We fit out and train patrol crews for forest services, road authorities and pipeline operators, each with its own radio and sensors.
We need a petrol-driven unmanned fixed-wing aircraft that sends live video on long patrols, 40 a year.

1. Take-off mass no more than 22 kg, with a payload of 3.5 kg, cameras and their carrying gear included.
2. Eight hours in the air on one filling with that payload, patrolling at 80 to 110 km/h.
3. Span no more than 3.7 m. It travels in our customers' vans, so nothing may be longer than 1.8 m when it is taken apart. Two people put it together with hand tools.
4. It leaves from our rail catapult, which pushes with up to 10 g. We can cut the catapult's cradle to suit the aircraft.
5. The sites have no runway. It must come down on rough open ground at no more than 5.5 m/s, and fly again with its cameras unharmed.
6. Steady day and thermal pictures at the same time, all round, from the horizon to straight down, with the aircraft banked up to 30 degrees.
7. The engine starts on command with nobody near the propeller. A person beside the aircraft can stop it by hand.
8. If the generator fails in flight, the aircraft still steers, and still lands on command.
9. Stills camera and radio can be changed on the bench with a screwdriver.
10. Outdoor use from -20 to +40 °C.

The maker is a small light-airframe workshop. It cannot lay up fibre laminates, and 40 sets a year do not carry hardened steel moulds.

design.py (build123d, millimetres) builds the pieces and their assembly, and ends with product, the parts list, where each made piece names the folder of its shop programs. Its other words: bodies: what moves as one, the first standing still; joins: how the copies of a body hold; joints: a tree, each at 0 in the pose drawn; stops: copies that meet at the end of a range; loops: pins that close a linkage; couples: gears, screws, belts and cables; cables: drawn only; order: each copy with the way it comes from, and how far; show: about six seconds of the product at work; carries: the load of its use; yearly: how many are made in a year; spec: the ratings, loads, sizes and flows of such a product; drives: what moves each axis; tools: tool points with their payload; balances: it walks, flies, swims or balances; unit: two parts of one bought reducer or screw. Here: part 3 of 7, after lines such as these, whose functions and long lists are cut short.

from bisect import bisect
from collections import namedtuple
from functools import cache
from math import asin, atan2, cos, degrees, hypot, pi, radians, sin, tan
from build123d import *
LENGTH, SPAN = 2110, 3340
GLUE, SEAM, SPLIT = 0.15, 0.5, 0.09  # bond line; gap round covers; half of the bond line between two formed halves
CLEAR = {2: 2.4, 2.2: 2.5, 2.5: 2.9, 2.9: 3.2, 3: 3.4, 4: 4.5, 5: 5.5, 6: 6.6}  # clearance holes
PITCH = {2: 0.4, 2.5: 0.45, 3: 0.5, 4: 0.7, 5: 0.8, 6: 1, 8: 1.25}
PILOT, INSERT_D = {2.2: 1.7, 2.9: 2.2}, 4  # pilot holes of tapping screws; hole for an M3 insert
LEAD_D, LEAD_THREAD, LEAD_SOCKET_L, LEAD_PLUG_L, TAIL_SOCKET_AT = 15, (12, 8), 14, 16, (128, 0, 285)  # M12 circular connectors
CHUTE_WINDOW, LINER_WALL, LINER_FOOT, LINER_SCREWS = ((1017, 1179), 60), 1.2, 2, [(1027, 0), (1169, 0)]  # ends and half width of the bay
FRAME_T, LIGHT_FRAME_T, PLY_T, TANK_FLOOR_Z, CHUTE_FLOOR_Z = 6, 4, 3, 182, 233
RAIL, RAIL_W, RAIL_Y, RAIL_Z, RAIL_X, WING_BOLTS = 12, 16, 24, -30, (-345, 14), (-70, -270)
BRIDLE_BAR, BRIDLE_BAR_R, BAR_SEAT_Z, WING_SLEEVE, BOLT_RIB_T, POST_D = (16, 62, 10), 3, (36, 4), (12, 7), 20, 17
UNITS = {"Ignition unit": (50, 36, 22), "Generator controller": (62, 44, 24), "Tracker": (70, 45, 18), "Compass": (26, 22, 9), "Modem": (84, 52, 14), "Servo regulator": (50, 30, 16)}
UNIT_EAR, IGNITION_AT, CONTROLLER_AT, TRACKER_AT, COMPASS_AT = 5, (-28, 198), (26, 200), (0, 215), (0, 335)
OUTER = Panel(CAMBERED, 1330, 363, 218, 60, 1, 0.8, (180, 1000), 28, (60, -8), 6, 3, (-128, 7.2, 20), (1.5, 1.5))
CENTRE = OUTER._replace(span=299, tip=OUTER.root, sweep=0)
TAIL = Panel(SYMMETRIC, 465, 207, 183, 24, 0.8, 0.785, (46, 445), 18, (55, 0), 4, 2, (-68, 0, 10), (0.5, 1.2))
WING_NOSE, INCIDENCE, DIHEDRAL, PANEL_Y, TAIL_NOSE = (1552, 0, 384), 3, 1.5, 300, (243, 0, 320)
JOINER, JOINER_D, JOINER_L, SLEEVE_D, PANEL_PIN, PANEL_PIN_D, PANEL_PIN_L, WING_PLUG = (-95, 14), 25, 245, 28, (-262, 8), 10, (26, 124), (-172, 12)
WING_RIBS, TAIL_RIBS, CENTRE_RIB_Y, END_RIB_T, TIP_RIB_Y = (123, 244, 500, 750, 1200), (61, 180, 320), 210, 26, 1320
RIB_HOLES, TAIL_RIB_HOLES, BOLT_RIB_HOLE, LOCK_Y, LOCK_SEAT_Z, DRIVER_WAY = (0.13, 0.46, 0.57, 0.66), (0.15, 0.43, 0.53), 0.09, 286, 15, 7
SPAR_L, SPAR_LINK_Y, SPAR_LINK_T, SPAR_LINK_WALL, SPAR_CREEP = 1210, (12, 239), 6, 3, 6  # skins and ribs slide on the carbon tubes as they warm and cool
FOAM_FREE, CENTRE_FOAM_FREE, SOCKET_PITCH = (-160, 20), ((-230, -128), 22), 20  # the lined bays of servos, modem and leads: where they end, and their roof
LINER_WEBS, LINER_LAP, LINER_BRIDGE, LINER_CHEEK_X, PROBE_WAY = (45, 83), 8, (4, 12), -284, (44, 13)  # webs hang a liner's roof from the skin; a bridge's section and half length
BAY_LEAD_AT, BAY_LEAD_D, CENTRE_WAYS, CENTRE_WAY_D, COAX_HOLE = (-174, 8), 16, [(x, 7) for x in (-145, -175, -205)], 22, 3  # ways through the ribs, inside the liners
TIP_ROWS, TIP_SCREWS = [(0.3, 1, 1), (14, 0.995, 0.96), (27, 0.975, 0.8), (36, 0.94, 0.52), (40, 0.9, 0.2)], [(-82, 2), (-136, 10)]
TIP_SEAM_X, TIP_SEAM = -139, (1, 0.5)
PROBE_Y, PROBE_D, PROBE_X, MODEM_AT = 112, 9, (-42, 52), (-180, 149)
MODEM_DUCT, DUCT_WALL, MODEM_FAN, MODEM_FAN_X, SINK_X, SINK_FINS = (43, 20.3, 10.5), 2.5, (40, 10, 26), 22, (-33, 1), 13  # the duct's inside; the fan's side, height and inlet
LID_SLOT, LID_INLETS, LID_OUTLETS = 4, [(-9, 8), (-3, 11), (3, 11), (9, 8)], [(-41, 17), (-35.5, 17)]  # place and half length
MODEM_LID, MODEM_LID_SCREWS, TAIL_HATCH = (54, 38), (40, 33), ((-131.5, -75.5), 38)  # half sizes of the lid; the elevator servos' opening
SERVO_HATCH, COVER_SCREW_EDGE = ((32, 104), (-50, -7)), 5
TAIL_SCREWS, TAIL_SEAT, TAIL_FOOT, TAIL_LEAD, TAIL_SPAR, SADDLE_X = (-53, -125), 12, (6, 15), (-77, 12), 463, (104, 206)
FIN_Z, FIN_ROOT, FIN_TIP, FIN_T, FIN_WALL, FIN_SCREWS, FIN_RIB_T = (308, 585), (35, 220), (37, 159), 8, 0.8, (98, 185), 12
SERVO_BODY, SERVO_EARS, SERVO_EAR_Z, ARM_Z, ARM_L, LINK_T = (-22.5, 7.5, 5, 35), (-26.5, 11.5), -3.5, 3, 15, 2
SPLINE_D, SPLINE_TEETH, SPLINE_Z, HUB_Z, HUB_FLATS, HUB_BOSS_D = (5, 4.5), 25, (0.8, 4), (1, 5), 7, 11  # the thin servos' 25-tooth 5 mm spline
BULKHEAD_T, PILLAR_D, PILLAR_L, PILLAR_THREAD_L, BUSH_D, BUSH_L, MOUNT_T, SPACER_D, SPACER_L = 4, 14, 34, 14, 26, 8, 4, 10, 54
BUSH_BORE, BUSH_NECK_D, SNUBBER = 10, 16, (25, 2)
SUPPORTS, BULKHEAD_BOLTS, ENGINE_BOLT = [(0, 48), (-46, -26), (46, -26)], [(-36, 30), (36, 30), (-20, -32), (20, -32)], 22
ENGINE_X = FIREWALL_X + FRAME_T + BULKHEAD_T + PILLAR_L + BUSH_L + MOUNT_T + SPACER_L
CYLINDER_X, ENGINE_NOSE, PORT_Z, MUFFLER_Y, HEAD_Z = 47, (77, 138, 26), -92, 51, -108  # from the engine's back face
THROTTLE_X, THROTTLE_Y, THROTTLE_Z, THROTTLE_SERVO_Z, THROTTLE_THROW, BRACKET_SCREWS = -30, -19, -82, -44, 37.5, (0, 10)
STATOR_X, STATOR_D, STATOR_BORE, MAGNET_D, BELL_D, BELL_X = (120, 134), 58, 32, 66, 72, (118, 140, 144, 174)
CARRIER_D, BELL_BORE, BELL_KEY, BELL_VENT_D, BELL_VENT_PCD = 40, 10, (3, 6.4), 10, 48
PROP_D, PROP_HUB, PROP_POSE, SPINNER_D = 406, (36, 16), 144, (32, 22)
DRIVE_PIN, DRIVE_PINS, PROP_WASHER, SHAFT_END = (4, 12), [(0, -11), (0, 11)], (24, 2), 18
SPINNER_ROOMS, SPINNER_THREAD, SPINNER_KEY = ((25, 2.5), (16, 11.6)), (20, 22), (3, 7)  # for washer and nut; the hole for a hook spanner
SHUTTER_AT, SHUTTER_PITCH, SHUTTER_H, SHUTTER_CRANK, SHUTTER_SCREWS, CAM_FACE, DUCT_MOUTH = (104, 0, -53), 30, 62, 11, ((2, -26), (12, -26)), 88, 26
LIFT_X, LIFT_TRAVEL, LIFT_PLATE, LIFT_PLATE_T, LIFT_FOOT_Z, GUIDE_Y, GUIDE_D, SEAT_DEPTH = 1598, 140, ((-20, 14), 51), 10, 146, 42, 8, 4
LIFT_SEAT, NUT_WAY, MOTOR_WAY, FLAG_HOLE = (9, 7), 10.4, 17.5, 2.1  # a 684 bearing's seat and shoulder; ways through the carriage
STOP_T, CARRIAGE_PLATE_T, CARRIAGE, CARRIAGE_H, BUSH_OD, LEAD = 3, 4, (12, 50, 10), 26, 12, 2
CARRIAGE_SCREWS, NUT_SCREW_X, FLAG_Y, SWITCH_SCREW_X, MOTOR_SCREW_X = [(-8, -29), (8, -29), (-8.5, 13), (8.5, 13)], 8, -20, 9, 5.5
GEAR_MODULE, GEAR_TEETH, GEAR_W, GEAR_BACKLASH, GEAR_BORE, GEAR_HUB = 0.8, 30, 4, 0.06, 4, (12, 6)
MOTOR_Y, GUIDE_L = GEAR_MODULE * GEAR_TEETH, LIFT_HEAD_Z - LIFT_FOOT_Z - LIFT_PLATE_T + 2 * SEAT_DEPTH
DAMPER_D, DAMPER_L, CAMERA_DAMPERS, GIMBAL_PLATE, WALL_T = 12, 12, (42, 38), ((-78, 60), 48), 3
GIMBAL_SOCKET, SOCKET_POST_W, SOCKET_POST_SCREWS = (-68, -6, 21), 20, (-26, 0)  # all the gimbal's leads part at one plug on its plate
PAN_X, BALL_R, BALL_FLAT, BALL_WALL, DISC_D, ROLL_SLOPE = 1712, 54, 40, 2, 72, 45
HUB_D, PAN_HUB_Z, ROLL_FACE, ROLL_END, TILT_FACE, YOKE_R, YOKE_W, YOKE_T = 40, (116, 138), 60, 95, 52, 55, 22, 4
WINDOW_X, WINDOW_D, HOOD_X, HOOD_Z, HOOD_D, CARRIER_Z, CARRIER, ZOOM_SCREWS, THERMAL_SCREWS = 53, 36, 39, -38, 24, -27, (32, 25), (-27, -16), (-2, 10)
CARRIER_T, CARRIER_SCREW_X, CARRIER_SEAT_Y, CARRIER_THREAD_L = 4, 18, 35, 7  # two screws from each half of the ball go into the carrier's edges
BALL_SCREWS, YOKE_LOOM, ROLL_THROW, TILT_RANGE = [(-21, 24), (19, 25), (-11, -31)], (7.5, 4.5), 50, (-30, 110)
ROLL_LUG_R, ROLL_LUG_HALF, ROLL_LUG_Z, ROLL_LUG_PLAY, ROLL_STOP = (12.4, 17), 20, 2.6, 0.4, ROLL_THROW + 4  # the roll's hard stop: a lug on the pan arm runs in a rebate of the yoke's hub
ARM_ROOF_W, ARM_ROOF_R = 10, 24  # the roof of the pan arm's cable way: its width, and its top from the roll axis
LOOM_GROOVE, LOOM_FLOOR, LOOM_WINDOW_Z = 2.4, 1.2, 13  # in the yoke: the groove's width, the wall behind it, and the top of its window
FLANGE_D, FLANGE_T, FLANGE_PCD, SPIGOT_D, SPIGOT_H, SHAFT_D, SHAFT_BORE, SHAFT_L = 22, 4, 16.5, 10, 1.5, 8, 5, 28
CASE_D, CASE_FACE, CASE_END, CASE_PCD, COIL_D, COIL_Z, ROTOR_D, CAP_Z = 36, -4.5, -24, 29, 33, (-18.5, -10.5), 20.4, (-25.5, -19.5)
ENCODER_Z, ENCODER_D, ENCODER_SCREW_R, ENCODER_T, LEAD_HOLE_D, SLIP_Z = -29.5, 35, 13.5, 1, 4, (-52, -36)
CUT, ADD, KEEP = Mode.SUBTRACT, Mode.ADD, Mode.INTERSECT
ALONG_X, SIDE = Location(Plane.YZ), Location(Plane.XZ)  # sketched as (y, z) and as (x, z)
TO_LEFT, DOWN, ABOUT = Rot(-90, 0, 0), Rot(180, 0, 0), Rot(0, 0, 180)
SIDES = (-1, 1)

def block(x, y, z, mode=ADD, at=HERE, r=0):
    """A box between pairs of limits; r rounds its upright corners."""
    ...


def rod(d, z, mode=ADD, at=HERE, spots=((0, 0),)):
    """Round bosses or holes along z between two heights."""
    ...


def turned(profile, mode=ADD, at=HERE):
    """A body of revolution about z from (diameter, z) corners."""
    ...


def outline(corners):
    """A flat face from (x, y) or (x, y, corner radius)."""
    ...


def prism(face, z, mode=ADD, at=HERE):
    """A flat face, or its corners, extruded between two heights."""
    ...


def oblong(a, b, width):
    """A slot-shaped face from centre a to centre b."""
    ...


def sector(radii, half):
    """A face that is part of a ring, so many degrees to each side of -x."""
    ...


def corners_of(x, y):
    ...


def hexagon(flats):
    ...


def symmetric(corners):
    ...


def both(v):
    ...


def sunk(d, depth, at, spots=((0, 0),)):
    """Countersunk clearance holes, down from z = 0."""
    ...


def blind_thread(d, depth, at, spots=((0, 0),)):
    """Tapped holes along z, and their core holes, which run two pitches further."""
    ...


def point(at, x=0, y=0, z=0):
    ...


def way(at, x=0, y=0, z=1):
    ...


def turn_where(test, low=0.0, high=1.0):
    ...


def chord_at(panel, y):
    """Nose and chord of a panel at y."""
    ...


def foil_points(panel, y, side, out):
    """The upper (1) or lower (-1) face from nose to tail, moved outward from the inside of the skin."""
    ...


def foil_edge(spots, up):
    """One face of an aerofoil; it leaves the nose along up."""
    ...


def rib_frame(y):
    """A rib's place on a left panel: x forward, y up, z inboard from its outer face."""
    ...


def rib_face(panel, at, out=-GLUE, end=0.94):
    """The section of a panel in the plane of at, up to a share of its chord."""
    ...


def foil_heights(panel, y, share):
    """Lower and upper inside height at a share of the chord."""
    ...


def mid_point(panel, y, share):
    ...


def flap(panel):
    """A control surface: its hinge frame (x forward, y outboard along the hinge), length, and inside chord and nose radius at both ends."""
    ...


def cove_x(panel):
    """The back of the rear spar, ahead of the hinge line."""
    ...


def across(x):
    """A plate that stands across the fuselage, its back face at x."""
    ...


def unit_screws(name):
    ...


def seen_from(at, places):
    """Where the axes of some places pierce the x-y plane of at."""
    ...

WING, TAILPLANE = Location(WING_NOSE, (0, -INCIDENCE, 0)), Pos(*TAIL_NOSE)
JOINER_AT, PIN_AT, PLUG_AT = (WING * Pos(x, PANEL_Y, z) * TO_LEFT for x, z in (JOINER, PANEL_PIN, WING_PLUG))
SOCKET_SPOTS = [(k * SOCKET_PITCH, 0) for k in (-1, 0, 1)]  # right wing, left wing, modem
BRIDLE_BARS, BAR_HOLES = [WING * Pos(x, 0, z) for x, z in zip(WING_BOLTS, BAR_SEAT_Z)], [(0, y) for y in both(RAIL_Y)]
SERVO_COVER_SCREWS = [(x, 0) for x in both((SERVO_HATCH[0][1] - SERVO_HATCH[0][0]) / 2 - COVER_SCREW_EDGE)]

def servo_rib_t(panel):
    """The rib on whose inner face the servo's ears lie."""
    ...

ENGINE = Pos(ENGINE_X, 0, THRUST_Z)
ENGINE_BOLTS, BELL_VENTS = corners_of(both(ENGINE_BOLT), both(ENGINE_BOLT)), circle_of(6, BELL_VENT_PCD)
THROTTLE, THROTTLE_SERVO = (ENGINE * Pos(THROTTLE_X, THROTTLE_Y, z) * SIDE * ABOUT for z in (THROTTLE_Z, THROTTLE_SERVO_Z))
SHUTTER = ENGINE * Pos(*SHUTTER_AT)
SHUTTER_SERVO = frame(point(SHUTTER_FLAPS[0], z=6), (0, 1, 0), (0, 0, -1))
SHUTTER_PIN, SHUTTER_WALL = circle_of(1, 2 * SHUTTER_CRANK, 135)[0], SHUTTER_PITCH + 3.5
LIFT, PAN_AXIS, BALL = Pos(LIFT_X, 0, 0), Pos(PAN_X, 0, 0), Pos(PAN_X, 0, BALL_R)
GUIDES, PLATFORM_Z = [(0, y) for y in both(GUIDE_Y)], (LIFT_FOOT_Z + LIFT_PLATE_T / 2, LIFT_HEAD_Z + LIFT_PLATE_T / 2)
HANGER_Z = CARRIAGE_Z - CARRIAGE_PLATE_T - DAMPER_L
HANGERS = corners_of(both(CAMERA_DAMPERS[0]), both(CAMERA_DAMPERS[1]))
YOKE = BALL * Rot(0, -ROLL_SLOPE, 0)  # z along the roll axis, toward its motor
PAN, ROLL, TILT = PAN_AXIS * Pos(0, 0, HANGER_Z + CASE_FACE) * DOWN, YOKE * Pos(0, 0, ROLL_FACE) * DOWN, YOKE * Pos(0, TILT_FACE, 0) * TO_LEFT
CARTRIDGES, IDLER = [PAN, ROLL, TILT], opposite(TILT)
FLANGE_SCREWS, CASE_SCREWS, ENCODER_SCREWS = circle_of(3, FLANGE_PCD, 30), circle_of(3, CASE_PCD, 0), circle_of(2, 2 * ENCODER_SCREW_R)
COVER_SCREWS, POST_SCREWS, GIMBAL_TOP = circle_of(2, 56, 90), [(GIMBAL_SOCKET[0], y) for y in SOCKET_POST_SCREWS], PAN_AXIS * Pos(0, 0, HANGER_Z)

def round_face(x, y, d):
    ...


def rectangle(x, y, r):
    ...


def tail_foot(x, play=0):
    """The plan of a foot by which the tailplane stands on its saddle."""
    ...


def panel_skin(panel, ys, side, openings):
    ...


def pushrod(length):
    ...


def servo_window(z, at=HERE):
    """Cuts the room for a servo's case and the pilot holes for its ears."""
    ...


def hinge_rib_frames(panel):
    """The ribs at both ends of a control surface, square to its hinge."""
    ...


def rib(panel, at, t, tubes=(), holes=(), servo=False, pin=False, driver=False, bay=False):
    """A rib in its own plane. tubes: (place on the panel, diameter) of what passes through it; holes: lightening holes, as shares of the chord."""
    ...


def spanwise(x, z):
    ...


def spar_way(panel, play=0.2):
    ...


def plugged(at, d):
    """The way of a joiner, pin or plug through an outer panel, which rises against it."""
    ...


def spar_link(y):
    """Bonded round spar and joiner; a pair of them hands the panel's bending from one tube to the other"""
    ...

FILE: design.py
def make_root_link():
    return spar_link(SPAR_LINK_Y[0])


def make_joiner_link():
    return spar_link(SPAR_LINK_Y[1])


def make_aileron_servo_rib():
    return rib(OUTER, hinge_rib_frames(OUTER)[0], servo_rib_t(OUTER), [spar_way(OUTER, 0.5), plugged(JOINER_AT, JOINER_D + 0.4)], RIB_HOLES[:1], servo=True, pin=True, bay=True)


def make_joiner_rib():
    return rib(OUTER, rib_frame(WING_RIBS[1]), PLY_T, [spar_way(OUTER), plugged(JOINER_AT, JOINER_D), (spanwise(*BAY_LEAD_AT), COAX_HOLE)], RIB_HOLES[:1])


def make_inner_rib():
    return rib(OUTER, rib_frame(WING_RIBS[2]), PLY_T, [spar_way(OUTER)], RIB_HOLES)


def make_middle_rib():
    return rib(OUTER, rib_frame(WING_RIBS[3]), PLY_T, [spar_way(OUTER)], RIB_HOLES)


def make_aileron_hinge_rib():
    return rib(OUTER, hinge_rib_frames(OUTER)[1], FRAME_T, [spar_way(OUTER, 0.5)], RIB_HOLES, pin=True)


def make_outer_rib():
    return rib(OUTER, rib_frame(WING_RIBS[4]), PLY_T, [spar_way(OUTER)], RIB_HOLES)


def make_tip_rib():
    return rib(OUTER, rib_frame(TIP_RIB_Y), FRAME_T, [(spanwise(x, z), PILOT[2.9]) for x, z in TIP_SCREWS], RIB_HOLES[1:])

def make_centre_rib():
    return rib(CENTRE, rib_frame(CENTRE_RIB_Y), PLY_T, [(WING.inverse() * JOINER_AT, SLEEVE_D + 0.2), *((spanwise(*spot), CENTRE_WAY_D) for spot in CENTRE_WAYS)], (RIB_HOLES[0], 0.81))


def make_elevator_servo_rib():
    return rib(TAIL, hinge_rib_frames(TAIL)[0], servo_rib_t(TAIL), [spar_way(TAIL, 0.3)], TAIL_RIB_HOLES[:1], servo=True, pin=True)


def make_tail_dam_rib():
    """Keeps the foam off the elevator's servo and pushrod"""
    return rib(TAIL, rib_frame(TAIL_RIBS[0]), PLY_T, [spar_way(TAIL)])


def make_tail_inner_rib():
    return rib(TAIL, rib_frame(TAIL_RIBS[1]), PLY_T, [spar_way(TAIL)], TAIL_RIB_HOLES)


def make_tail_outer_rib():
    return rib(TAIL, rib_frame(TAIL_RIBS[2]), PLY_T, [spar_way(TAIL)], TAIL_RIB_HOLES)


def make_elevator_hinge_rib():
    return rib(TAIL, hinge_rib_frames(TAIL)[1], FRAME_T, [spar_way(TAIL, 0.3)], TAIL_RIB_HOLES[1:], pin=True)


def rear_spar(panel):
    """The web that closes the gap ahead of a control surface: x along the hinge, y up."""
    x, length, corners = cove_x(panel), flap(panel).length, []
    for y in (0, length):
        box = (rib_face(panel, flap(panel).at * rib_frame(y)) & outline([(x, -50), (x + 0.1, -50), (x + 0.1, 50), (x, 50)])).bounding_box()
        corners.append([(y, box.min.Y), (y, box.max.Y)])
    with BuildPart() as web:
        prism(corners[0] + corners[1][::-1], (0, PLY_T))
    return web.part


def make_wing_rear_spar():
    return rear_spar(OUTER)


def make_tail_rear_spar():
    return rear_spar(TAIL)


def thick_rib(panel, y, half, holes):
    """Adds a printed rib about y = 0, with the section that the panel has at y."""
    prism(rib_face(panel, rib_frame(y)), both(half), at=SIDE)
    for share in holes:
        low, high = foil_heights(panel, y, share)
        x, _, z = mid_point(panel, y, share)
        rod(round(high - low - 6), both(half), CUT, SIDE, [(x, z)])


def make_bolt_rib():
    spots, half = [(x, 0) for x in WING_BOLTS], BOLT_RIB_T / 2
    with BuildPart() as post:
        thick_rib(CENTRE, 0, half, [BOLT_RIB_HOLE])
        rod(CENTRE_WAY_D, both(half), CUT, SIDE, CENTRE_WAYS)
        rod(POST_D, (RAIL_Z + 0.3, 0), spots=spots)  # the sleeve alone bears on the rail
        rod(WING_SLEEVE[0] + 0.2, (RAIL_Z, 40), CUT, spots=spots)
        block(both(BRIDLE_BAR[0] / 2 + 0.6), both(half), (-0.4, 40), CUT, WING.inverse() * BRIDLE_BARS[1])
        rod(SLEEVE_D + 0.3, both(half), CUT, SIDE, [JOINER])
    return post.part


def servo_bay_ribs():
    """The ribs that stand in an aileron servo's bay, and their thicknesses."""
    return (rib_frame(WING_RIBS[0]), PLY_T), (hinge_rib_frames(OUTER)[0], servo_rib_t(OUTER))


def liner_bridges():
    """Where the liner's front wall meets these ribs."""
    return [point(at, *seen_from(at, [spanwise(*FOAM_FREE)])[0], t / 2).Y for at, t in servo_bay_ribs()]


def servo_bay_liner(hand):
    """Front wall and roof of the bay, bonded to ribs and skins before the foam is poured; bridges carry it over the two ribs between its ends"""
    (x, roof), t, (size, reach) = FOAM_FREE, LINER_WALL, LINER_BRIDGE

    def section(y):
        nose, chord = chord_at(OUTER, y)
        height = lambda at, side: foil_heights(OUTER, y, (nose - at) / chord)[side > 0] - side * GLUE
        back = turn_where(lambda at: height(at, 1) < roof, -OUTER.root, x)
        lap, low = (back - LINER_LAP, height(back - LINER_LAP, 1)), height(x - t, -1)
        return Wire.make_polygon([(a, y, b) for a, b in ((x, low), (x, roof), (back, roof), lap, (lap[0], lap[1] - t), (back, roof - t), (x - t, roof - t), (x - t, low))])

    with BuildPart() as liner:
        add(Solid.make_loft([section(y) for y in (FRAME_T + GLUE, WING_RIBS[1] - PLY_T - GLUE)], ruled=True))
        for at in map(rib_frame, LINER_WEBS):
            prism((rib_face(OUTER, at) & rectangle((x - 80, x), (roof - t / 2, 60), 0.1)).face(), (0, t), at=at)
        for (at, thick), y in zip(servo_bay_ribs(), liner_bridges()):
            block(both(SPAN), both(100), (-GLUE, thick + GLUE), CUT, at)
            block((x - size, x), (y - reach, y + reach), (roof - t / 2, roof + size))
            block(both(SPAN), (-60, seen_from(at, [spanwise(x - size / 2, roof)])[0][1] + 0.2), (-GLUE, thick + GLUE), CUT, at)
        if hand < 0:
            rod(COAX_HOLE, (x - t, x), CUT, ALONG_X, [PROBE_WAY])
    return liner.part if hand > 0 else mirror(liner.part, Plane.XZ)


def make_right_servo_liner():
    return servo_bay_liner(-1)


def make_left_servo_liner():
    return servo_bay_liner(1)


CENTRE_BAYS = [(RAIL_Y + BOLT_RIB_T / 2, CENTRE_RIB_Y - PLY_T), (CENTRE_RIB_Y, LOCK_Y - END_RIB_T / 2)]


def centre_liner_webs(bay):
    """How far back a liner's cheeks and webs reach, and their outer faces, from its middle."""
    half = (bay[1] - bay[0]) / 2 - GLUE
    return (LINER_CHEEK_X, half), (CENTRE_FOAM_FREE[0][0], half / 3)


def centre_liner(bay):
    """A tunnel from rib to rib that keeps the foam off modem and leads; its cheeks shut the seats of bridle bar and panel pin"""
    ((x0, x1), roof), t, half = CENTRE_FOAM_FREE, LINER_WALL, (bay[1] - bay[0]) / 2 - GLUE
    part_of = lambda x, z: (rib_face(CENTRE, rib_frame(0)) & outline([(x, -60), (x1, -60), (x1, z), (x, z)])).face()
    with BuildPart() as liner:
        prism(part_of(x0, roof), both(half), at=SIDE)
        for s in SIDES:
            for x, y in centre_liner_webs(bay):
                prism(part_of(x, 60), (s * y, s * (y - t)), at=SIDE)
        block((x0 + t, x1 - t), both(half), (-60, roof - t), CUT)
    return liner.part


def liner_places(bay):
    return [Pos(0, y) for y in both(sum(bay) / 2)]


def make_inner_liner():
    return centre_liner(CENTRE_BAYS[0])


def make_outer_liner():
    return centre_liner(CENTRE_BAYS[1])


def make_centre_dam():
    """Stands between the bolt ribs, and keeps the foam off the sockets"""
    low, high = foil_heights(CENTRE, 0, (PLY_T - CENTRE_FOAM_FREE[0][1]) / CENTRE.root)
    with BuildPart() as dam:
        block(both(RAIL_Y - BOLT_RIB_T / 2 - GLUE), (low + GLUE, high - GLUE / 2), (0, PLY_T))
    return dam.part


def make_socket_plate():
    with BuildPart() as plate:
        block(both(SOCKET_PITCH + LEAD_D), both(RAIL_Y - BOLT_RIB_T / 2 - 0.5), (0, PLY_T), r=3)
        rod(LEAD_D + 0.2, (0, PLY_T), CUT, spots=SOCKET_SPOTS)
    return plate.part


def make_end_rib():
    half = END_RIB_T / 2
    with BuildPart() as post:
        thick_rib(CENTRE, 0, half, (0.06, 0.16, 0.81))  # the foam is poured through these
        rod(CENTRE_WAY_D, both(half), CUT, SIDE, CENTRE_WAYS[::2])
        rod(SLEEVE_D + 0.3, both(half), CUT, SIDE, [JOINER])
        rod(PANEL_PIN_D + 0.3, both(half), CUT, SIDE, [PANEL_PIN])
        rod(12.2, both(half), CUT, SIDE, [WING_PLUG])
        rod(CLEAR[4], (PANEL_PIN[1], LOCK_SEAT_Z), CUT, spots=[(PANEL_PIN[0], 0)])
        rod(8, (LOCK_SEAT_Z, 40), CUT, spots=[(PANEL_PIN[0], 0)])
    return post.part


def make_panel_pin():
    inboard, outboard = PANEL_PIN_L
    with BuildPart() as pin:
        rod(PANEL_PIN_D, (-inboard, outboard))
        rod(4, both(PANEL_PIN_D), CUT, Pos(0, 0, LOCK_Y - PANEL_Y) * SIDE)
    return pin.part


def make_tail_centre_rib():
    (length, half), (front, rear), spots = TAIL_FOOT, TAIL_SCREWS, [(x, 0) for x in TAIL_SCREWS]
    with BuildPart() as post:
        thick_rib(TAIL, half, half, (0.12, 0.7))
        for x in ((10, front + length), (TAIL.spar[0] - 8, rear + length), (rear - length, -TAIL.root)):  # it is wide only at the spar and the feet
            for s in SIDES:
                block(x, (s * 4, s * half), both(TAIL_SEAT), CUT)
        for s in SIDES:  # a servo slides in here to come out
            block((TAIL_HATCH[0][1] - 1, rear + length), (s * 1.5, s * half), (-TAIL_SEAT, SERVO_BODY[2] + 0.6), CUT)
        for x in TAIL_SCREWS:
            prism(tail_foot(x), (-TAIL_SEAT, -3))
        rod(9, both(TAIL_SEAT), spots=spots)
        rod(CLEAR[4], both(TAIL_SEAT), CUT, spots=spots)
        rod(TAIL.spar[2] + 0.3, both(half), CUT, SIDE, [TAIL.spar[:2]])
    return post.part


def make_fin_rib():
    with BuildPart() as post:
        thick_rib(TAIL, TAIL.span, FIN_RIB_T / 2, (0.09, *TAIL_RIB_HOLES[1:]))  # the foam is poured through these
        rod(TAIL.spar[2] + 0.3, both(FIN_RIB_T / 2), CUT, SIDE, [TAIL.spar[:2]])
        rod(5, both(FIN_RIB_T / 2), CUT, SIDE, [(x - TAIL_NOSE[0], 0) for x in FIN_SCREWS])
    return post.part


def fin_body(less):
    """A flat-sided fin with a round nose and a tapered tail."""
    sections = []
    for z, (tail, nose) in zip((FIN_Z[0] + less, FIN_Z[1] - less), (FIN_ROOT, FIN_TIP)):
        half, knee, tail, nose = FIN_T / 2 - less, tail + 0.28 * (nose - tail), tail + 12 * less, nose - 3 * less
        edge = Edge.make_spline([(nose - 16, half, z), (nose, 0, z), (nose - 16, -half, z)], [(20, 0, 0), (-20, 0, 0)], parameters=[0, 1, 2], scale=False)
        blunt = 0.2 if less else 0.5
        rest = Wire.make_polygon([edge @ 1, (knee, -half, z), (tail, -blunt, z), (tail, blunt, z), (knee, half, z), edge @ 0], close=False)
        sections.append(Wire([edge, *rest.edges()]))
    return Solid.make_loft(sections, ruled=True)


def make_fin():
    spots = [(x, TAIL_NOSE[2]) for x in FIN_SCREWS]
    with BuildPart() as fin:
        add(fin_body(0))
        add(fin_body(FIN_WALL), mode=CUT)
        for x, z in spots:  # webs from the screws to the tip
            top = FIN_TIP[0] + (x - FIN_ROOT[0]) * (FIN_TIP[1] - FIN_TIP[0]) / (FIN_ROOT[1] - FIN_ROOT[0])
            prism([(x - 0.5, z), (x + 0.5, z), (top + 0.5, FIN_Z[1] - 8), (top - 0.5, FIN_Z[1] - 8)], both(FIN_T / 2 - 0.3), at=SIDE)
        rod(16, both(FIN_T / 2 - 0.3), at=SIDE, spots=spots)
        rod(CLEAR[4], both(FIN_T), CUT, SIDE, spots)
        rod(4, (FIN_Z[0] - 1, FIN_Z[0] + 2), CUT, spots=[(FIN_SCREWS[0] - 14, 0), (sum(FIN_SCREWS) / 2, 0), (FIN_SCREWS[1] + 14, 0)])  # powder and drain holes
    return fin.part


def wing_tip(hand):
    """The tip fairing: a hollow cap with a spigot that reaches the last rib."""
    centre = mid_point(OUTER, OUTER.span, 0.35)

    def section(y, out, wide, thick, end):
        faces = [foil_edge([Vector(centre.X + (p.X - centre.X) * wide, hand * y, centre.Z + (p.Z - centre.Z) * thick) for p in foil_points(OUTER, OUTER.span, side, out)], Vector(0, 0, 1)) for side in SIDES]
        faces = [f.trim(0, end) if end < 1 else f for f in faces]
        return Wire([faces[0], Edge.make_line(faces[0] @ 1, faces[1] @ 1), faces[1].reversed()])

    screws = Pos(0, hand * TIP_RIB_Y, 0) * (TO_LEFT if hand > 0 else SIDE)
    spots, (width, deep) = [(x, -hand * z) for x, z in TIP_SCREWS], TIP_SEAM
    shape = Solid.make_loft([section(OUTER.span + y, OUTER.wall, wide, thick, 1) for y, wide, thick in TIP_ROWS])
    crests = (shape & across(TIP_SEAM_X) * rectangle(both(SPAN), both(60), 1)).edges().filter_by(GeomType.BSPLINE).sort_by(Axis.Z)
    with BuildPart() as tip:
        add(shape)
        add(Solid.make_loft([section(y, -GLUE, 1, 1, 0.92) for y in (TIP_RIB_Y, OUTER.span + 2)]))
        add(Solid.make_loft([section(y, -1.6, 0.98, thick, 0.8) for y, thick in ((TIP_RIB_Y - 1, 1), (OUTER.span + 8, 1), (OUTER.span + 27, 0.72))], ruled=True), mode=CUT)
        for side, crest in zip(SIDES, (crests[0], crests[-1])):  # the seam across the tip
            floor = Edge.make_spline(sorted(((p.Y, p.Z - side * deep) for p in (crest @ (k / 8) for k in range(9))), key=lambda p: abs(p[0])))
            air = [floor @ 1, floor @ 1 + (2 * hand, 0), floor @ 1 + (2 * hand, 20 * side), floor @ 0 + (0, 20 * side), floor @ 0]
            prism(Face(Wire([floor, *Wire.make_polygon(air, close=False).edges()])), both(width / 2), CUT, across(TIP_SEAM_X))
        rod(9, (0, 38), at=screws, spots=spots)
        rod(CLEAR[2.9], (0, 4), CUT, screws, spots)
        rod(6.4, (4, 60), CUT, screws, spots)
    return tip.part


def make_right_wing_tip():
    return wing_tip(-1)


def make_left_wing_tip():
    return wing_tip(1)


def make_servo_cover():
    (x0, x1), (y0, y1) = SERVO_HATCH
    with BuildPart() as lid:
        block(both((x1 - x0) / 2 - SEAM), both((y1 - y0) / 2 - SEAM), (0, OUTER.wall), r=5)
        rod(CLEAR[2.2], (0, OUTER.wall), CUT, spots=SERVO_COVER_SCREWS)
    return lid.part


def make_cover_ledge():
    """Bonded inside the skin, half across an end of the servo's opening"""
    y0, y1 = SERVO_HATCH[1]
    with BuildPart() as ledge:
        block((-7, COVER_SCREW_EDGE + 8), both((y1 - y0) / 2 - 3), (0, LIGHT_FRAME_T), r=3)
        rod(PILOT[2.2], (0, LIGHT_FRAME_T), CUT)
    return ledge.part


def make_tail_servo_cover():
    (x0, x1), half = TAIL_HATCH
    skin = panel_skin(TAIL, (-TAIL.span, 0, TAIL.span), -1, [tail_foot(TAIL_SCREWS[1], 0.6), *(round_face(TAIL_LEAD[0], y, 6) for y in both(TAIL_LEAD[1]))])
    with BuildPart() as lid:
        add(skin)
        prism(rectangle((x0 + GLUE, x1 - GLUE), both(half - GLUE), 4), both(20), KEEP)
    return lid.part


def make_modem_lid():
    """Carries the modem on its duct; the fan draws air in by one set of slots, and blows it out by the other"""
    with BuildPart() as lid:
        block(*map(both, MODEM_LID), (0, 1), r=5)
        for x, half in [(MODEM_FAN_X + x, half) for x, half in LID_INLETS] + LID_OUTLETS:
            prism(oblong((x, -half), (x, half), LID_SLOT), (0, 1), CUT)
        rod(CLEAR[2.2], (0, 1), CUT, spots=corners_of(*map(both, MODEM_LID_SCREWS)))
        rod(CLEAR[3], (0, 1), CUT, spots=unit_screws("Modem"))
    return lid.part


def make_modem_duct():
    """Walls round fan and heat sink; the lid is their floor and the modem their roof"""
    x, y, high = MODEM_DUCT
    with BuildPart() as duct:
        block(both(x + DUCT_WALL), both(y + DUCT_WALL), (0, high), r=3)
        block(both(UNITS["Modem"][0] / 2 + 2 * UNIT_EAR), both(5), (0, high), r=3)
        block(both(x), both(y), (0, high), CUT)
        rod(CLEAR[3], (0, high), CUT, spots=unit_screws("Modem"))
        block((x, x + DUCT_WALL), (y - 5, y - 3), (0, 3), CUT)  # the fan's lead
    return duct.part


def make_modem_frame():
    (x, y), (length, width, _) = MODEM_LID, UNITS["Modem"]
    with BuildPart() as ledge:
        block(both(x + 3), both(y + 8), (0, FRAME_T), r=6)
        block(both(length / 2 + 2 * UNIT_EAR + 1), both(width / 2 + 1), (0, FRAME_T), CUT, r=3)
        rod(PILOT[2.2], (0, FRAME_T), CUT, spots=corners_of(*map(both, MODEM_LID_SCREWS)))
    return ledge.part


def make_modem_nut():
    """Its flat side lies along the modem's case, so it can't turn and needs no spanner"""
    with BuildPart() as nut:
        block(both(UNIT_EAR - 0.2), both(6), (0, 4))
        rod(3, (0, 4), CUT)
    return nut.part


def make_probe_holder():
    with BuildPart() as holder:
        block(both(7), (-WING_RIBS[0] + PLY_T + PROBE_Y + 0.1, 7), (PROBE_X[0] + 2, PROBE_X[0] + 20), r=1)
        rod(PROBE_D + 0.2, (PROBE_X[0], 0), CUT)
    return holder.part


# ---------------------------------------------------------------- Power unit
def make_bulkhead_plate():
    with BuildPart() as plate:
        prism(symmetric([(10, 57, 6), (46, 36, 8), (57, -30, 8), (26, -41, 8)]), (0, BULKHEAD_T))
        rod(46, (0, BULKHEAD_T), CUT)
        rod(CLEAR[5], (0, BULKHEAD_T), CUT, spots=BULKHEAD_BOLTS)
        sunk(5, BULKHEAD_T, DOWN, [(x, -y) for x, y in SUPPORTS])
    return plate.part


def make_engine_pillar():
    """Its spigot runs through both halves of a bush and sets their squeeze; the washer on its end holds the engine even if the rubber fails."""
    end = PILLAR_L + 2 * BUSH_L + MOUNT_T
    with BuildPart() as pillar:
        turned([(0, 0), (PILLAR_D - 1, 0), (PILLAR_D, 0.5), (PILLAR_D, PILLAR_L - 5), (SNUBBER[0] - 1, PILLAR_L - 2), (SNUBBER[0] - 1, PILLAR_L), (BUSH_BORE, PILLAR_L), (BUSH_BORE, end - 0.5), (BUSH_BORE - 1, end), (0, end)])
        rod(5 - PITCH[5], (0, end), CUT)
        for z in (0, end - PILLAR_THREAD_L):
            rod(5, (z, z + PILLAR_THREAD_L), CUT)
    return pillar.part


def make_engine_mount():
    with BuildPart() as plate:
        prism(symmetric([(15, 62, 14), (34, 28, 8), (63, -22, 13), (55, -41, 13), (18, -55, 8)]), (0, MOUNT_T))
        rod(36, (0, MOUNT_T), CUT)
        rod(BUSH_NECK_D, (0, MOUNT_T), CUT, spots=SUPPORTS)
        rod(CLEAR[4], (0, MOUNT_T), CUT, spots=ENGINE_BOLTS)
        rod(3, (0, MOUNT_T), CUT, spots=[(y, THROTTLE_SERVO_Z) for y in BRACKET_SCREWS])
    return plate.part


def make_engine_spacer():
    with BuildPart() as spacer:
        rod(SPACER_D, (0, SPACER_L))
        chamfer(spacer.edges().filter_by(GeomType.CIRCLE), 0.4)
        rod(CLEAR[4], (0, SPACER_L), CUT)
    return spacer.part


def make_throttle_bracket():
    servo, foot = ENGINE.inverse() * THROTTLE_SERVO, Pos(-SPACER_L, 0, THROTTLE_SERVO_Z) * ALONG_X
    ear = SERVO_EAR_Z - 2
    with BuildPart() as bracket:
        block((SERVO_EARS[0] - 3, SPACER_L + THROTTLE_X), both(9), (ear - 6, ear), at=servo)
        block((THROTTLE_Y - ear, BRACKET_SCREWS[1] + 6), both(9), (0, 4), at=foot)
        servo_window((ear - 6, ear), servo)
        rod(CLEAR[3], (0, 4), CUT, foot, [(y, 0) for y in BRACKET_SCREWS])
    return bracket.part


def make_throttle_pushrod():
    return pushrod(THROTTLE_SERVO_Z - THROTTLE_Z)


def make_stator_carrier():
    x0, x1 = STATOR_X
    with BuildPart() as carrier:
        turned([(ENGINE_NOSE[2] + 0.05, x0 - 8), (CARRIER_D - 1, x0 - 8), (CARRIER_D, x0 - 7.5), (CARRIER_D, x0), (STATOR_BORE - 0.05, x0), (STATOR_BORE - 0.05, x1 + 1.5), (STATOR_BORE - 1, x1 + 2), (ENGINE_NOSE[2] + 0.05, x1 + 2)])
        rod(4, (0, 21), CUT, Pos(0, 0, x0 - 4) * TO_LEFT)
    return carrier.part


def make_generator_bell():
    mouth, floor, web, face = BELL_X
    with BuildPart() as bell:
        turned([(MAGNET_D + 1, mouth), (BELL_D, mouth), (BELL_D, web - 1), (BELL_D - 2, web), (32, web), (32, face - 0.5), (31, face), (BELL_BORE, face), (BELL_BORE, floor),
                (MAGNET_D - 4, floor), (MAGNET_D - 4, STATOR_X[1] + 1), (MAGNET_D + 0.05, STATOR_X[1] + 1), (MAGNET_D + 0.05, mouth + 0.5)])
        rod(BELL_VENT_D, (floor, web), CUT, spots=BELL_VENTS)
        block((0, BELL_KEY[1]), both(BELL_KEY[0] / 2), (floor, face), CUT)  # keyway for a 3 x 3 key
        rod(DRIVE_PIN[0], (face - DRIVE_PIN[1] / 2 - 2, face), CUT, spots=DRIVE_PINS)
    return bell.part


def make_spinner():
    """A cap over the propeller's lock nut; on the same thread, it jams that nut."""
    length, (base, tip) = LENGTH - ENGINE_X - BELL_X[3] - PROP_HUB[1], SPINNER_D
    with BuildPart() as cap:
        turned([(0, 0), (base, 0), (base, 4), (tip + 2, length - 2), (tip - 2, length), (0, length)])
        for d, depth in (*SPINNER_ROOMS, (8, SPINNER_THREAD[0]), (6.8, SPINNER_THREAD[1])):
            rod(d, (0, depth), CUT)
        rod(SPINNER_KEY[0], (0, base), CUT, Pos(0, 0, SPINNER_KEY[1]) * TO_LEFT)
    return cap.part


def make_shutter_frame():
    wall, servo = SHUTTER_WALL, SHUTTER.inverse() * SHUTTER_SERVO
    foot = SHUTTER.inverse() * ENGINE * Pos(CAM_FACE, 0, 0) * ALONG_X
    with BuildPart() as duct:
        block((CAM_FACE - SHUTTER_AT[0], DUCT_MOUTH), both(wall), (-SHUTTER_H, 3))
        block(both(DUCT_MOUTH), both(wall - 3), (-SHUTTER_H, 0), CUT)
        rod(6, (-SHUTTER_H, 3), spots=[(0, y) for y in both(wall)])
        block((SHUTTER_SCREWS[0][0] - 6, SHUTTER_SCREWS[1][0] + 5), (SHUTTER_AT[2], SHUTTER_SCREWS[0][1] + 6), (0, 3), at=foot)
        block((SERVO_EARS[0] - 3, SERVO_EARS[1] + 3), both(7.5), (SERVO_EAR_Z, 6), at=servo)
        servo_window((SERVO_EAR_Z, 3), servo)
        rod(HUB_BOSS_D + 0.5, (-1, 6), CUT, spots=[(0, y) for y in both(SHUTTER_PITCH / 2)])
        rod(CLEAR[3], (0, 3), CUT, foot, SHUTTER_SCREWS)
        rod(PILOT[2.2], (-SHUTTER_H, -SHUTTER_H + 7), CUT, spots=[(0, y) for y in both(wall)])
    return duct.part


def make_shutter_plate():
    with BuildPart() as plate:
        block(both(13), both(SHUTTER_WALL + 3), (0, 2), r=6)
        rod(3.2, (0, 2), CUT, spots=[(0, y) for y in both(SHUTTER_PITCH / 2)])
        rod(CLEAR[2.2], (0, 2), CUT, spots=[(0, y) for y in both(SHUTTER_WALL)])
    return plate.part


def make_shutter_flap():
    low = -SHUTTER_H
    with BuildPart() as blade:
        prism(oblong((-SHUTTER_PITCH / 2 + 2, 0), (SHUTTER_PITCH / 2 - 2, 0), 2), (low + 6, -0.6))
        rod(5, (low + 0.2, 0))
        rod(HUB_BOSS_D, (-2, 6 - HUB_Z[0]))
        rod(2.9, (low - 2, low + 1))
        prism(oblong((0, 0), SHUTTER_PIN, 6), (low + 2.3, low + 6.5))
        rod(2.9, (low + 0.2, low + 4), spots=[SHUTTER_PIN])
        prism(hexagon(HUB_FLATS + 0.2), HUB_Z, CUT, Pos(0, 0, 6) * DOWN)
    return blade.part


def make_shutter_link():
    return pushrod(SHUTTER_PITCH)


# ---------------------------------------------------------------- Camera lift
def lift_plate(head):
    """A plate of the lift's frame; z = 0 is the face with the seats of the rods and the bearing."""
    x, half = LIFT_PLATE
    with BuildPart() as plate:
        block(x, both(half), (0, LIFT_PLATE_T), r=3)
        rod(GUIDE_D, (0, SEAT_DEPTH), CUT, spots=GUIDES)
        rod(CLEAR[4], (0, LIFT_PLATE_T), CUT, spots=GUIDES)
        rod(LIFT_SEAT[0], (0, SEAT_DEPTH), CUT)
        rod(LIFT_SEAT[1], (0, LIFT_PLATE_T), CUT)
        blind_thread(3, 9, across(x[0]), [(y, LIFT_PLATE_T / 2) for y in both(GUIDE_Y)])
        if head:
            rod(5, (0, LIFT_PLATE_T), CUT, spots=[(0, MOTOR_Y)])
            rod(CLEAR[2], (0, LIFT_PLATE_T), CUT, spots=[(a, MOTOR_Y) for a in both(MOTOR_SCREW_X)])
            rod(4.2, (5, LIFT_PLATE_T), CUT, spots=[(a, MOTOR_Y) for a in both(MOTOR_SCREW_X)])
            rod(1.6, (0, LIFT_PLATE_T), CUT, spots=[(a, FLAG_Y) for a in both(SWITCH_SCREW_X)])
            rod(2, (0, 7), CUT, spots=[(a, FLAG_Y) for a in both(SWITCH_SCREW_X)])
    return plate.part


def make_lift_foot():
    return lift_plate(False)


def make_lift_head():
    return lift_plate(True)


def make_carriage():
    x, y, base = CARRIAGE
    with BuildPart() as bar:
        block(both(x), both(y), (0, CARRIAGE_H), r=3)
        block(both(x), both(2 * GUIDE_Y - y), (base, CARRIAGE_H), CUT)
        rod(BUSH_OD, (0, CARRIAGE_H), CUT, spots=GUIDES)
        rod(NUT_WAY, (0, base), CUT)
        rod(MOTOR_WAY, (0, base), CUT, spots=[(0, MOTOR_Y)])
        rod(3, (0, base), CUT, spots=CARRIAGE_SCREWS + [(a, 0) for a in both(NUT_SCREW_X)])
        rod(FLAG_HOLE, (0, base), CUT, spots=[(0, FLAG_Y)])
    return bar.part


def make_carriage_bush():
    with BuildPart() as bush:
        rod(BUSH_OD + 0.08, (0, CARRIAGE_H))
        chamfer(bush.edges().filter_by(GeomType.CIRCLE), 0.5)
        rod(GUIDE_D + 0.2, (0, CARRIAGE_H), CUT)  # it closes by 0.08 when it is pressed in
    return bush.part


def make_carriage_plate():
    reach, t = PAN_X - LIFT_X, CARRIAGE_PLATE_T
    with BuildPart() as plate:
        block((-CARRIAGE[0], reach + CAMERA_DAMPERS[0] + 10), both(CARRIAGE[1]), (0, t), r=6)
        block((reach - 34, reach + 34), both(37), (0, t), CUT, r=22)
        block((CARRIAGE[0] + 8, reach - 52), both(34), (0, t), CUT, r=10)
        rod(GUIDE_D + 1, (0, t), CUT, spots=GUIDES)
        rod(11, (0, t), CUT)
        rod(MOTOR_WAY, (0, t), CUT, spots=[(0, MOTOR_Y)])
        rod(CLEAR[3], (0, t), CUT, spots=CARRIAGE_SCREWS)
        rod(3, (0, t), CUT, Pos(reach, 0), HANGERS)
    return plate.part


def make_stop_ring():
    with BuildPart() as ring:
        rod(15, (0, STOP_T))
        rod(GUIDE_D, (0, STOP_T), CUT)
    return ring.part


def make_lift_gear():
    pitch = GEAR_MODULE * GEAR_TEETH / 2
    base, root, top = pitch * cos(radians(20)), pitch - 1.25 * GEAR_MODULE, pitch + GEAR_MODULE
    involute = lambda r: (max(r / base, 1) ** 2 - 1) ** 0.5 - atan2((max(r / base, 1) ** 2 - 1) ** 0.5, 1)
    half = lambda r: (pi * GEAR_MODULE / 2 - GEAR_BACKLASH) / (2 * pitch) + involute(pitch) - involute(r)
    spot = lambda k, s, r: Vector(r, 0).rotate(Axis.Z, 360 * k / GEAR_TEETH + s * degrees(half(r)))
    edges = []
    for k in range(GEAR_TEETH):
        edges += [Edge.make_three_point_arc(*(spot(k, -1, r) for r in (root, pitch, top))), Edge.make_line(spot(k, -1, top), spot(k, 1, top)),
                  Edge.make_three_point_arc(*(spot(k, 1, r) for r in (top, pitch, root))), Edge.make_line(spot(k, 1, root), spot(k + 1, -1, root))]
    with BuildPart() as gear:
        prism(Face(Wire(edges)), (0, GEAR_W))
        rod(GEAR_HUB[0], (GEAR_W, GEAR_W + GEAR_HUB[1]))
        rod(GEAR_BORE, (0, GEAR_W + GEAR_HUB[1]), CUT)
        rod(3, (0, GEAR_HUB[0]), CUT, Pos(0, 0, GEAR_W + GEAR_HUB[1] / 2) * ALONG_X)
    return gear.part


# ---------------------------------------------------------------- Gimbal
def make_joint_housing():
    with BuildPart() as case:
        turned([(16.6, CASE_FACE), (CASE_D - 0.6, CASE_FACE), (CASE_D, CASE_FACE - 0.3), (CASE_D, CASE_END), (COIL_D + 0.6, CASE_END), (COIL_D, CASE_END + 0.3), (COIL_D, COIL_Z[1]),
                (14.4, COIL_Z[1]), (14.4, CASE_FACE - 5), (16, CASE_FACE - 5), (16, CASE_FACE - 0.3)])
        rod(2.5, (CASE_FACE, COIL_Z[1]), CUT, spots=CASE_SCREWS)
    return case.part


def make_joint_cap():
    back, front = CAP_Z
    with BuildPart() as cap:
        turned([(16.6, back), (CASE_D, back), (CASE_D, CASE_END), (COIL_D - 0.05, CASE_END), (COIL_D - 0.05, front - 0.4), (COIL_D - 0.85, front),
                (14.4, front), (14.4, back + 5), (16, back + 5), (16, back + 0.3)])
        rod(2, CAP_Z, CUT, spots=ENCODER_SCREWS)
        rod(LEAD_HOLE_D, CAP_Z, CUT, spots=[(0, -ENCODER_SCREW_R)])  # way of the winding's leads
    return cap.part

def flanged_shaft(length):
    with BuildPart() as shaft:
        turned([(SHAFT_BORE, SPIGOT_H), (SPIGOT_D - 0.8, SPIGOT_H), (SPIGOT_D, SPIGOT_H - 0.4), (SPIGOT_D, 0), (FLANGE_D, 0), (FLANGE_D, -FLANGE_T), (10, -FLANGE_T), (10, CASE_FACE),
                (SHAFT_D, CASE_FACE), (SHAFT_D, 0.4 - length), (SHAFT_D - 0.8, -length), (SHAFT_BORE, -length)])
        rod(2.5, (0, -FLANGE_T), CUT, spots=FLANGE_SCREWS)
    return shaft.part


def make_joint_shaft():
    return flanged_shaft(SHAFT_L)


def make_tilt_pin():
    return flanged_shaft(5 - CASE_FACE)


def make_encoder_board():
    with BuildPart() as board:
        rod(ENCODER_D, (0, ENCODER_T))
        rod(7, (0, ENCODER_T), CUT)
        rod(2.2, (0, ENCODER_T), CUT, spots=ENCODER_SCREWS)
    return board.part


def cartridge_seat(at):
    """Cuts the hole for a cartridge's flange and the countersinks for its three screws in a wall."""
    rod(FLANGE_D + 1, (CASE_FACE, CASE_FACE + WALL_T + 1), CUT, at)
    sunk(2.5, WALL_T, at * Pos(0, 0, CASE_FACE + WALL_T), CASE_SCREWS)


def make_gimbal_plate():
    x, half = GIMBAL_PLATE
    with BuildPart() as plate:
        block(x, both(half), (0, WALL_T), r=12)
        cartridge_seat(Pos(0, 0, WALL_T + CASE_FACE) * DOWN)
        rod(CLEAR[3], (0, WALL_T), CUT, spots=HANGERS)
        rod(3, (0, WALL_T), CUT, spots=COVER_SCREWS + POST_SCREWS)
    return plate.part


def make_socket_post():
    x, y, z = GIMBAL_SOCKET
    sides = [x + v for v in both(SOCKET_POST_W / 2)]
    with BuildPart() as post:
        block(sides, (SOCKET_POST_SCREWS[0] - 4, SOCKET_POST_SCREWS[1] + 4), (0, WALL_T), r=3)
        prism(outline([(sides[0], 0), (sides[1], 0), (sides[1], z + SOCKET_POST_W / 2, 8), (sides[0], z + SOCKET_POST_W / 2, 8)]), (-y, LEAD_SOCKET_L - y), at=SIDE)
        rod(LEAD_D + 0.3, (0, LEAD_SOCKET_L), CUT, Pos(*GIMBAL_SOCKET) * SIDE)
        rod(CLEAR[3], (0, WALL_T), CUT, spots=POST_SCREWS)
    return post.part


def make_slip_ring_cover():
    top = SLIP_Z[1] - 3
    with BuildPart() as cup:
        turned([(CASE_D + 0.6, CASE_FACE), (CASE_D + 4, CASE_FACE), (CASE_D + 4, top), (17, top), (17, top - 8), (12.7, top - 8), (12.7, top + 2), (CASE_D + 0.6, top + 2)])
        for x, y in COVER_SCREWS:
            prism(oblong((x, y), (x, 0.75 * y), 10), (CASE_FACE, CASE_FACE - 3))
        rod(CASE_D + 0.6, (CASE_FACE, CASE_FACE - 3), CUT)
        rod(CLEAR[3], (CASE_FACE, CASE_FACE - 3), CUT, spots=COVER_SCREWS)
        rod(7, (top, top + 2), CUT, spots=[(0, -ENCODER_SCREW_R)])
    return cup.part


def make_pan_collar():
    t = HANGER_Z + CASE_FACE - PAN_HUB_Z[1]
    with BuildPart() as collar:
        turned([(SPIGOT_D + 0.1, 0), (HUB_D, 0), (HUB_D, t), (SPIGOT_D + 0.1, t)])
        rod(CLEAR[2.5], (0, t), CUT, spots=FLANGE_SCREWS)
    return collar.part


def make_pan_arm():
    (low, high), pan, roll = PAN_HUB_Z, PAN_AXIS.inverse() * PAN, PAN_AXIS.inverse() * ROLL
    front, back = (tuple(point(roll, 12, 0, z))[::2] for z in (CASE_FACE, ROLL_FACE - ROLL_END + 10))
    roof = [tuple(point(roll, r, 0, ROLL_FACE - ROLL_END + 1.5))[::2] for r in (ARM_ROOF_R, CASE_D / 2 - 2)]
    with BuildPart() as arm:
        rod(HUB_D, (low, high))
        rod(HUB_D, (CASE_FACE + WALL_T, ROLL_FACE - ROLL_END + 1.5), at=roll)
        prism([(0, high), (-34, high, 30), back, front, (-22, low, 14), (0, low)], both(14), at=SIDE)
        prism([(-HUB_D / 2, high), *roof, front], both(ARM_ROOF_W / 2), at=SIDE)
        prism(sector(ROLL_LUG_R, ROLL_LUG_HALF), (CASE_FACE + WALL_T, ROLL_LUG_Z), at=roll)  # the roll's stop
        rod(CASE_D + 0.4, (CASE_FACE, ROLL_FACE - ROLL_END), CUT, roll)
        cartridge_seat(roll)
        rod(CLEAR[2.5], (0, 30), CUT, pan, FLANGE_SCREWS)
        rod(5, (high - low - 9.5, 30), CUT, pan, FLANGE_SCREWS)
        rod(7, (0, 16), CUT, pan)
        prism(oblong((0, high - 9), (-52, high - 6), 7), both(3.5), CUT, SIDE)  # cable way
        block((CASE_D / 2 - 2, CASE_D / 2 + 4), both(3.5), (-18, ROLL_FACE - ROLL_END), CUT, roll)
    return arm.part


def make_roll_cover():
    end = ROLL_FACE - ROLL_END
    with BuildPart() as lid:
        turned([(0, end), (HUB_D - 2, end), (HUB_D, end + 1), (HUB_D, end + 1.5), (CASE_D + 0.2, end + 1.5), (CASE_D + 0.2, end + 3.5), (CASE_D - 2, end + 3.5), (CASE_D - 2, end + 1), (0, end + 1)])
        prism([(CASE_D / 2, end), (ARM_ROOF_R - 1, end), (ARM_ROOF_R, end + 1), (ARM_ROOF_R, end + 1.5), (CASE_D / 2, end + 1.5)], both(ARM_ROOF_W / 2), at=SIDE)  # it shuts the end of the arm's cable way
        block((0, CASE_D / 2 + 0.5), both(5.5), (end + 1, end + 4), CUT)  # cable way
    return lid.part


def make_yoke():
    roll, sides = YOKE.inverse() * ROLL, [YOKE.inverse() * at for at in (IDLER, TILT)]
    outer, bend, recess = TILT_FACE + YOKE_T, (YOKE_R ** 2 - TILT_FACE ** 2) ** 0.5, SPIGOT_H + 0.2
    with BuildPart() as fork:
        rod(2 * ROLL_FACE, both(YOKE_W / 2), at=ALONG_X)
        block(both(YOKE_W), both(outer), (0, ROLL_FACE), KEEP)
        for at in sides:
            rod(FLANGE_D + 4, (0, YOKE_T), at=at)
        rod(CASE_D - 2, (0, 9), at=roll)
        with BuildPart(mode=CUT):
            Sphere(YOKE_R)
            block(both(ROLL_FACE), both(TILT_FACE), both(ROLL_FACE), KEEP)
        block(both(YOKE_W), both(TILT_FACE), (-YOKE_W, bend), CUT)
        rod(SPIGOT_D + 0.2, (0, recess), CUT, roll)
        rod(SHAFT_BORE + 1, (0, 8), CUT, roll)
        sunk(2.5, 6, roll * Pos(0, 0, YOKE_T), FLANGE_SCREWS)
        rod(5.8, (YOKE_T, 10), CUT, roll, FLANGE_SCREWS)
        prism(sector((ROLL_LUG_R[0] - ROLL_LUG_PLAY, ROLL_LUG_R[1] + ROLL_LUG_PLAY), ROLL_LUG_HALF + ROLL_STOP), (0, ROLL_LUG_Z + ROLL_LUG_PLAY), CUT, roll)  # its ends stop the roll; it is open at the rim, and drains
        x, z = YOKE_LOOM  # the cameras' loom lies in a groove from the roll shaft to the tilt shaft, and passes the arm by a window under the cap
        groove, floor = (x - LOOM_GROOVE / 2, x + LOOM_GROOVE / 2), outer - LOOM_FLOOR
        prism(round_face(0, 0, 2 * YOKE_R + 4.4) & outline([(z, z), (floor, z), (floor, ROLL_FACE), (z, ROLL_FACE)]), groove, CUT, ALONG_X)
        block(groove, (TILT_FACE, outer), (z, LOOM_WINDOW_Z), CUT)
        for at, top in ((roll, 8), (sides[1], YOKE_T)):
            prism(oblong((0, 0), (x, -z), 2.6), (SPIGOT_H, top), CUT, at)
        for at in sides:
            sunk(2.5, YOKE_T, at * Pos(0, 0, YOKE_T), FLANGE_SCREWS)
            prism(oblong((0, 0), (0, 20 * way(at, 0, 1, 0).dot(Vector(0, 0, -1))), SPIGOT_D + 0.2), (0, recess), CUT, at)  # the spigot slides in here
            rod(SHAFT_BORE + 1, (0, YOKE_T), CUT, at)
        prism(oblong(*FLANGE_SCREWS[:2], CLEAR[2.5]), (0, recess), CUT, sides[1])  # the two holes beside the spigot's way open into it
    return fork.part


def make_yoke_cap():
    low, arm = BALL_FLAT + 1 - TILT_FACE, YOKE_T
    with BuildPart() as cap:
        turned([(0, arm + 2), (26, arm + 2), (50, 1.5), (DISC_D, low + 2), (DISC_D, low), (DISC_D - 3, low), (DISC_D - 3, low + 1.4), (49, 0.2), (30, arm), (0, arm)])
        block(both(YOKE_W / 2 + 0.3), (-DISC_D, 0), (low - 1, arm), CUT)
        block(both(YOKE_W / 2 + 0.3), (-DISC_D, -14), (0, arm + 3), CUT)
    return cap.part


def globe(r, y0, y1, mode=ADD):
    """The slice of a ball between two planes across y."""
    rim = [Vector(0, y, (r * r - y * y) ** 0.5) for y in (y0, (y0 + y1) / 2, y1)]
    profile = Wire([Edge.make_three_point_arc(*rim), *Wire.make_polygon([rim[2], (0, y1, 0), (0, y0, 0), rim[0]], close=False).edges()])
    add(Solid.revolve(Face(profile), 360, Axis.Y), mode=mode)


def carrier_edges(*sides):
    """The mouths of the tapped holes in the carrier's edges; z points out."""
    return [Pos(x, s * CARRIER[1], CARRIER_T / 2) * (TO_LEFT if s > 0 else SIDE) for s in sides for x in both(CARRIER_SCREW_X)]


def ball_half(side):
    """Half of the camera's ball; the panes are trapped between the halves, and the carrier is screwed to both."""
    joint, hood = BALL.inverse() * (TILT if side > 0 else IDLER), Pos(0, 0, HOOD_Z) * ALONG_X
    with BuildPart() as half:
        globe(BALL_R, 0, side * BALL_FLAT)
        rod(HOOD_D, (10, HOOD_X), at=hood)
        globe(BALL_R - BALL_WALL, -side * 5, side * (BALL_FLAT - BALL_WALL), CUT)
        rod(HOOD_D, (HOOD_X - 5, HOOD_X), at=hood)
        with BuildPart():  # the hood's wall runs on to the shell, and shuts the ball above the thermal window
            rod(HOOD_D, (HOOD_X, BALL_R), at=hood)
            globe(BALL_R - BALL_WALL / 2, -HOOD_D, HOOD_D, KEEP)
        rod(WINDOW_D + 5, (WINDOW_X - 5.5, WINDOW_X), at=ALONG_X)
        rod(HUB_D if side > 0 else 24, (BALL_FLAT - TILT_FACE - 1, CASE_FACE + WALL_T * (side > 0)), at=joint)
        for x in both(CARRIER[0] - 7):  # ledges for the carrier
            block((x - 4, x + 4), (side * (CARRIER[1] - 4), side * (BALL_FLAT - 6.5)), (CARRIER_Z - 2, CARRIER_Z + CARRIER_T + 2))
            block((x - 1, x + 1), (side * CARRIER[1], side * (BALL_FLAT - 1)), (CARRIER_Z + CARRIER_T, CARRIER_Z + 8))
        block((-CARRIER[0] - 2, -CARRIER[0] + 4), (side * (CARRIER[1] - 6), side * (CARRIER[1] + 2)), (CARRIER_Z - 2, CARRIER_Z + CARRIER_T + 2))
        rod(7, (0, -side * (BALL_FLAT - 1)), at=SIDE, spots=BALL_SCREWS)
        block(both(70), (0, -side * 70), both(70), CUT)
        for at, d, x in ((ALONG_X, WINDOW_D, WINDOW_X), (hood, HOOD_D - 4, HOOD_X)):
            rod(d - 3, (0, x + 12), CUT, at)
            rod(d + 0.3, (x - 3.3, x - 1), CUT, at)
        block(both(CARRIER[0] + 0.2), both(CARRIER[1] + 0.2), (CARRIER_Z - 0.1, CARRIER_Z + CARRIER_T + 0.1), CUT)
        for at in carrier_edges(side):
            rod(7, (0, BALL_FLAT - 1 - CARRIER[1]), at=Pos(0, 0, CARRIER_Z) * at)
            rod(2.2, (0, BALL_R), CUT, Pos(0, 0, CARRIER_Z) * at)
            rod(4.4, (CARRIER_SEAT_Y - CARRIER[1], BALL_R), CUT, Pos(0, 0, CARRIER_Z) * at)
        if side > 0:
            rod(CASE_D + 0.4, (-20, CASE_FACE), CUT, joint)
            cartridge_seat(joint)
            rod(PILOT[2.2], (0, -10), CUT, SIDE, BALL_SCREWS)
        else:
            rod(16, (CASE_FACE - 5, 0), CUT, joint)
            rod(14, (-20, 0), CUT, joint)
            rod(CLEAR[2.2], (0, 3), CUT, SIDE, BALL_SCREWS)
            rod(4.6, (3, BALL_R), CUT, SIDE, BALL_SCREWS)
    return half.part


def make_right_ball_half():
    return ball_half(-1)


def make_left_ball_half():
    return ball_half(1)


def make_camera_carrier():
    with BuildPart() as plate:
        block(both(CARRIER[0]), both(CARRIER[1]), (0, CARRIER_T), r=6)
        sunk(2.5, CARRIER_T, DOWN, [(x, 0) for x in ZOOM_SCREWS])
        sunk(2.5, CARRIER_T, Pos(0, 0, CARRIER_T), [(x, 0) for x in THERMAL_SCREWS])
        for at in carrier_edges(*SIDES):
            blind_thread(2, CARRIER_THREAD_L, at * DOWN)
    return plate.part
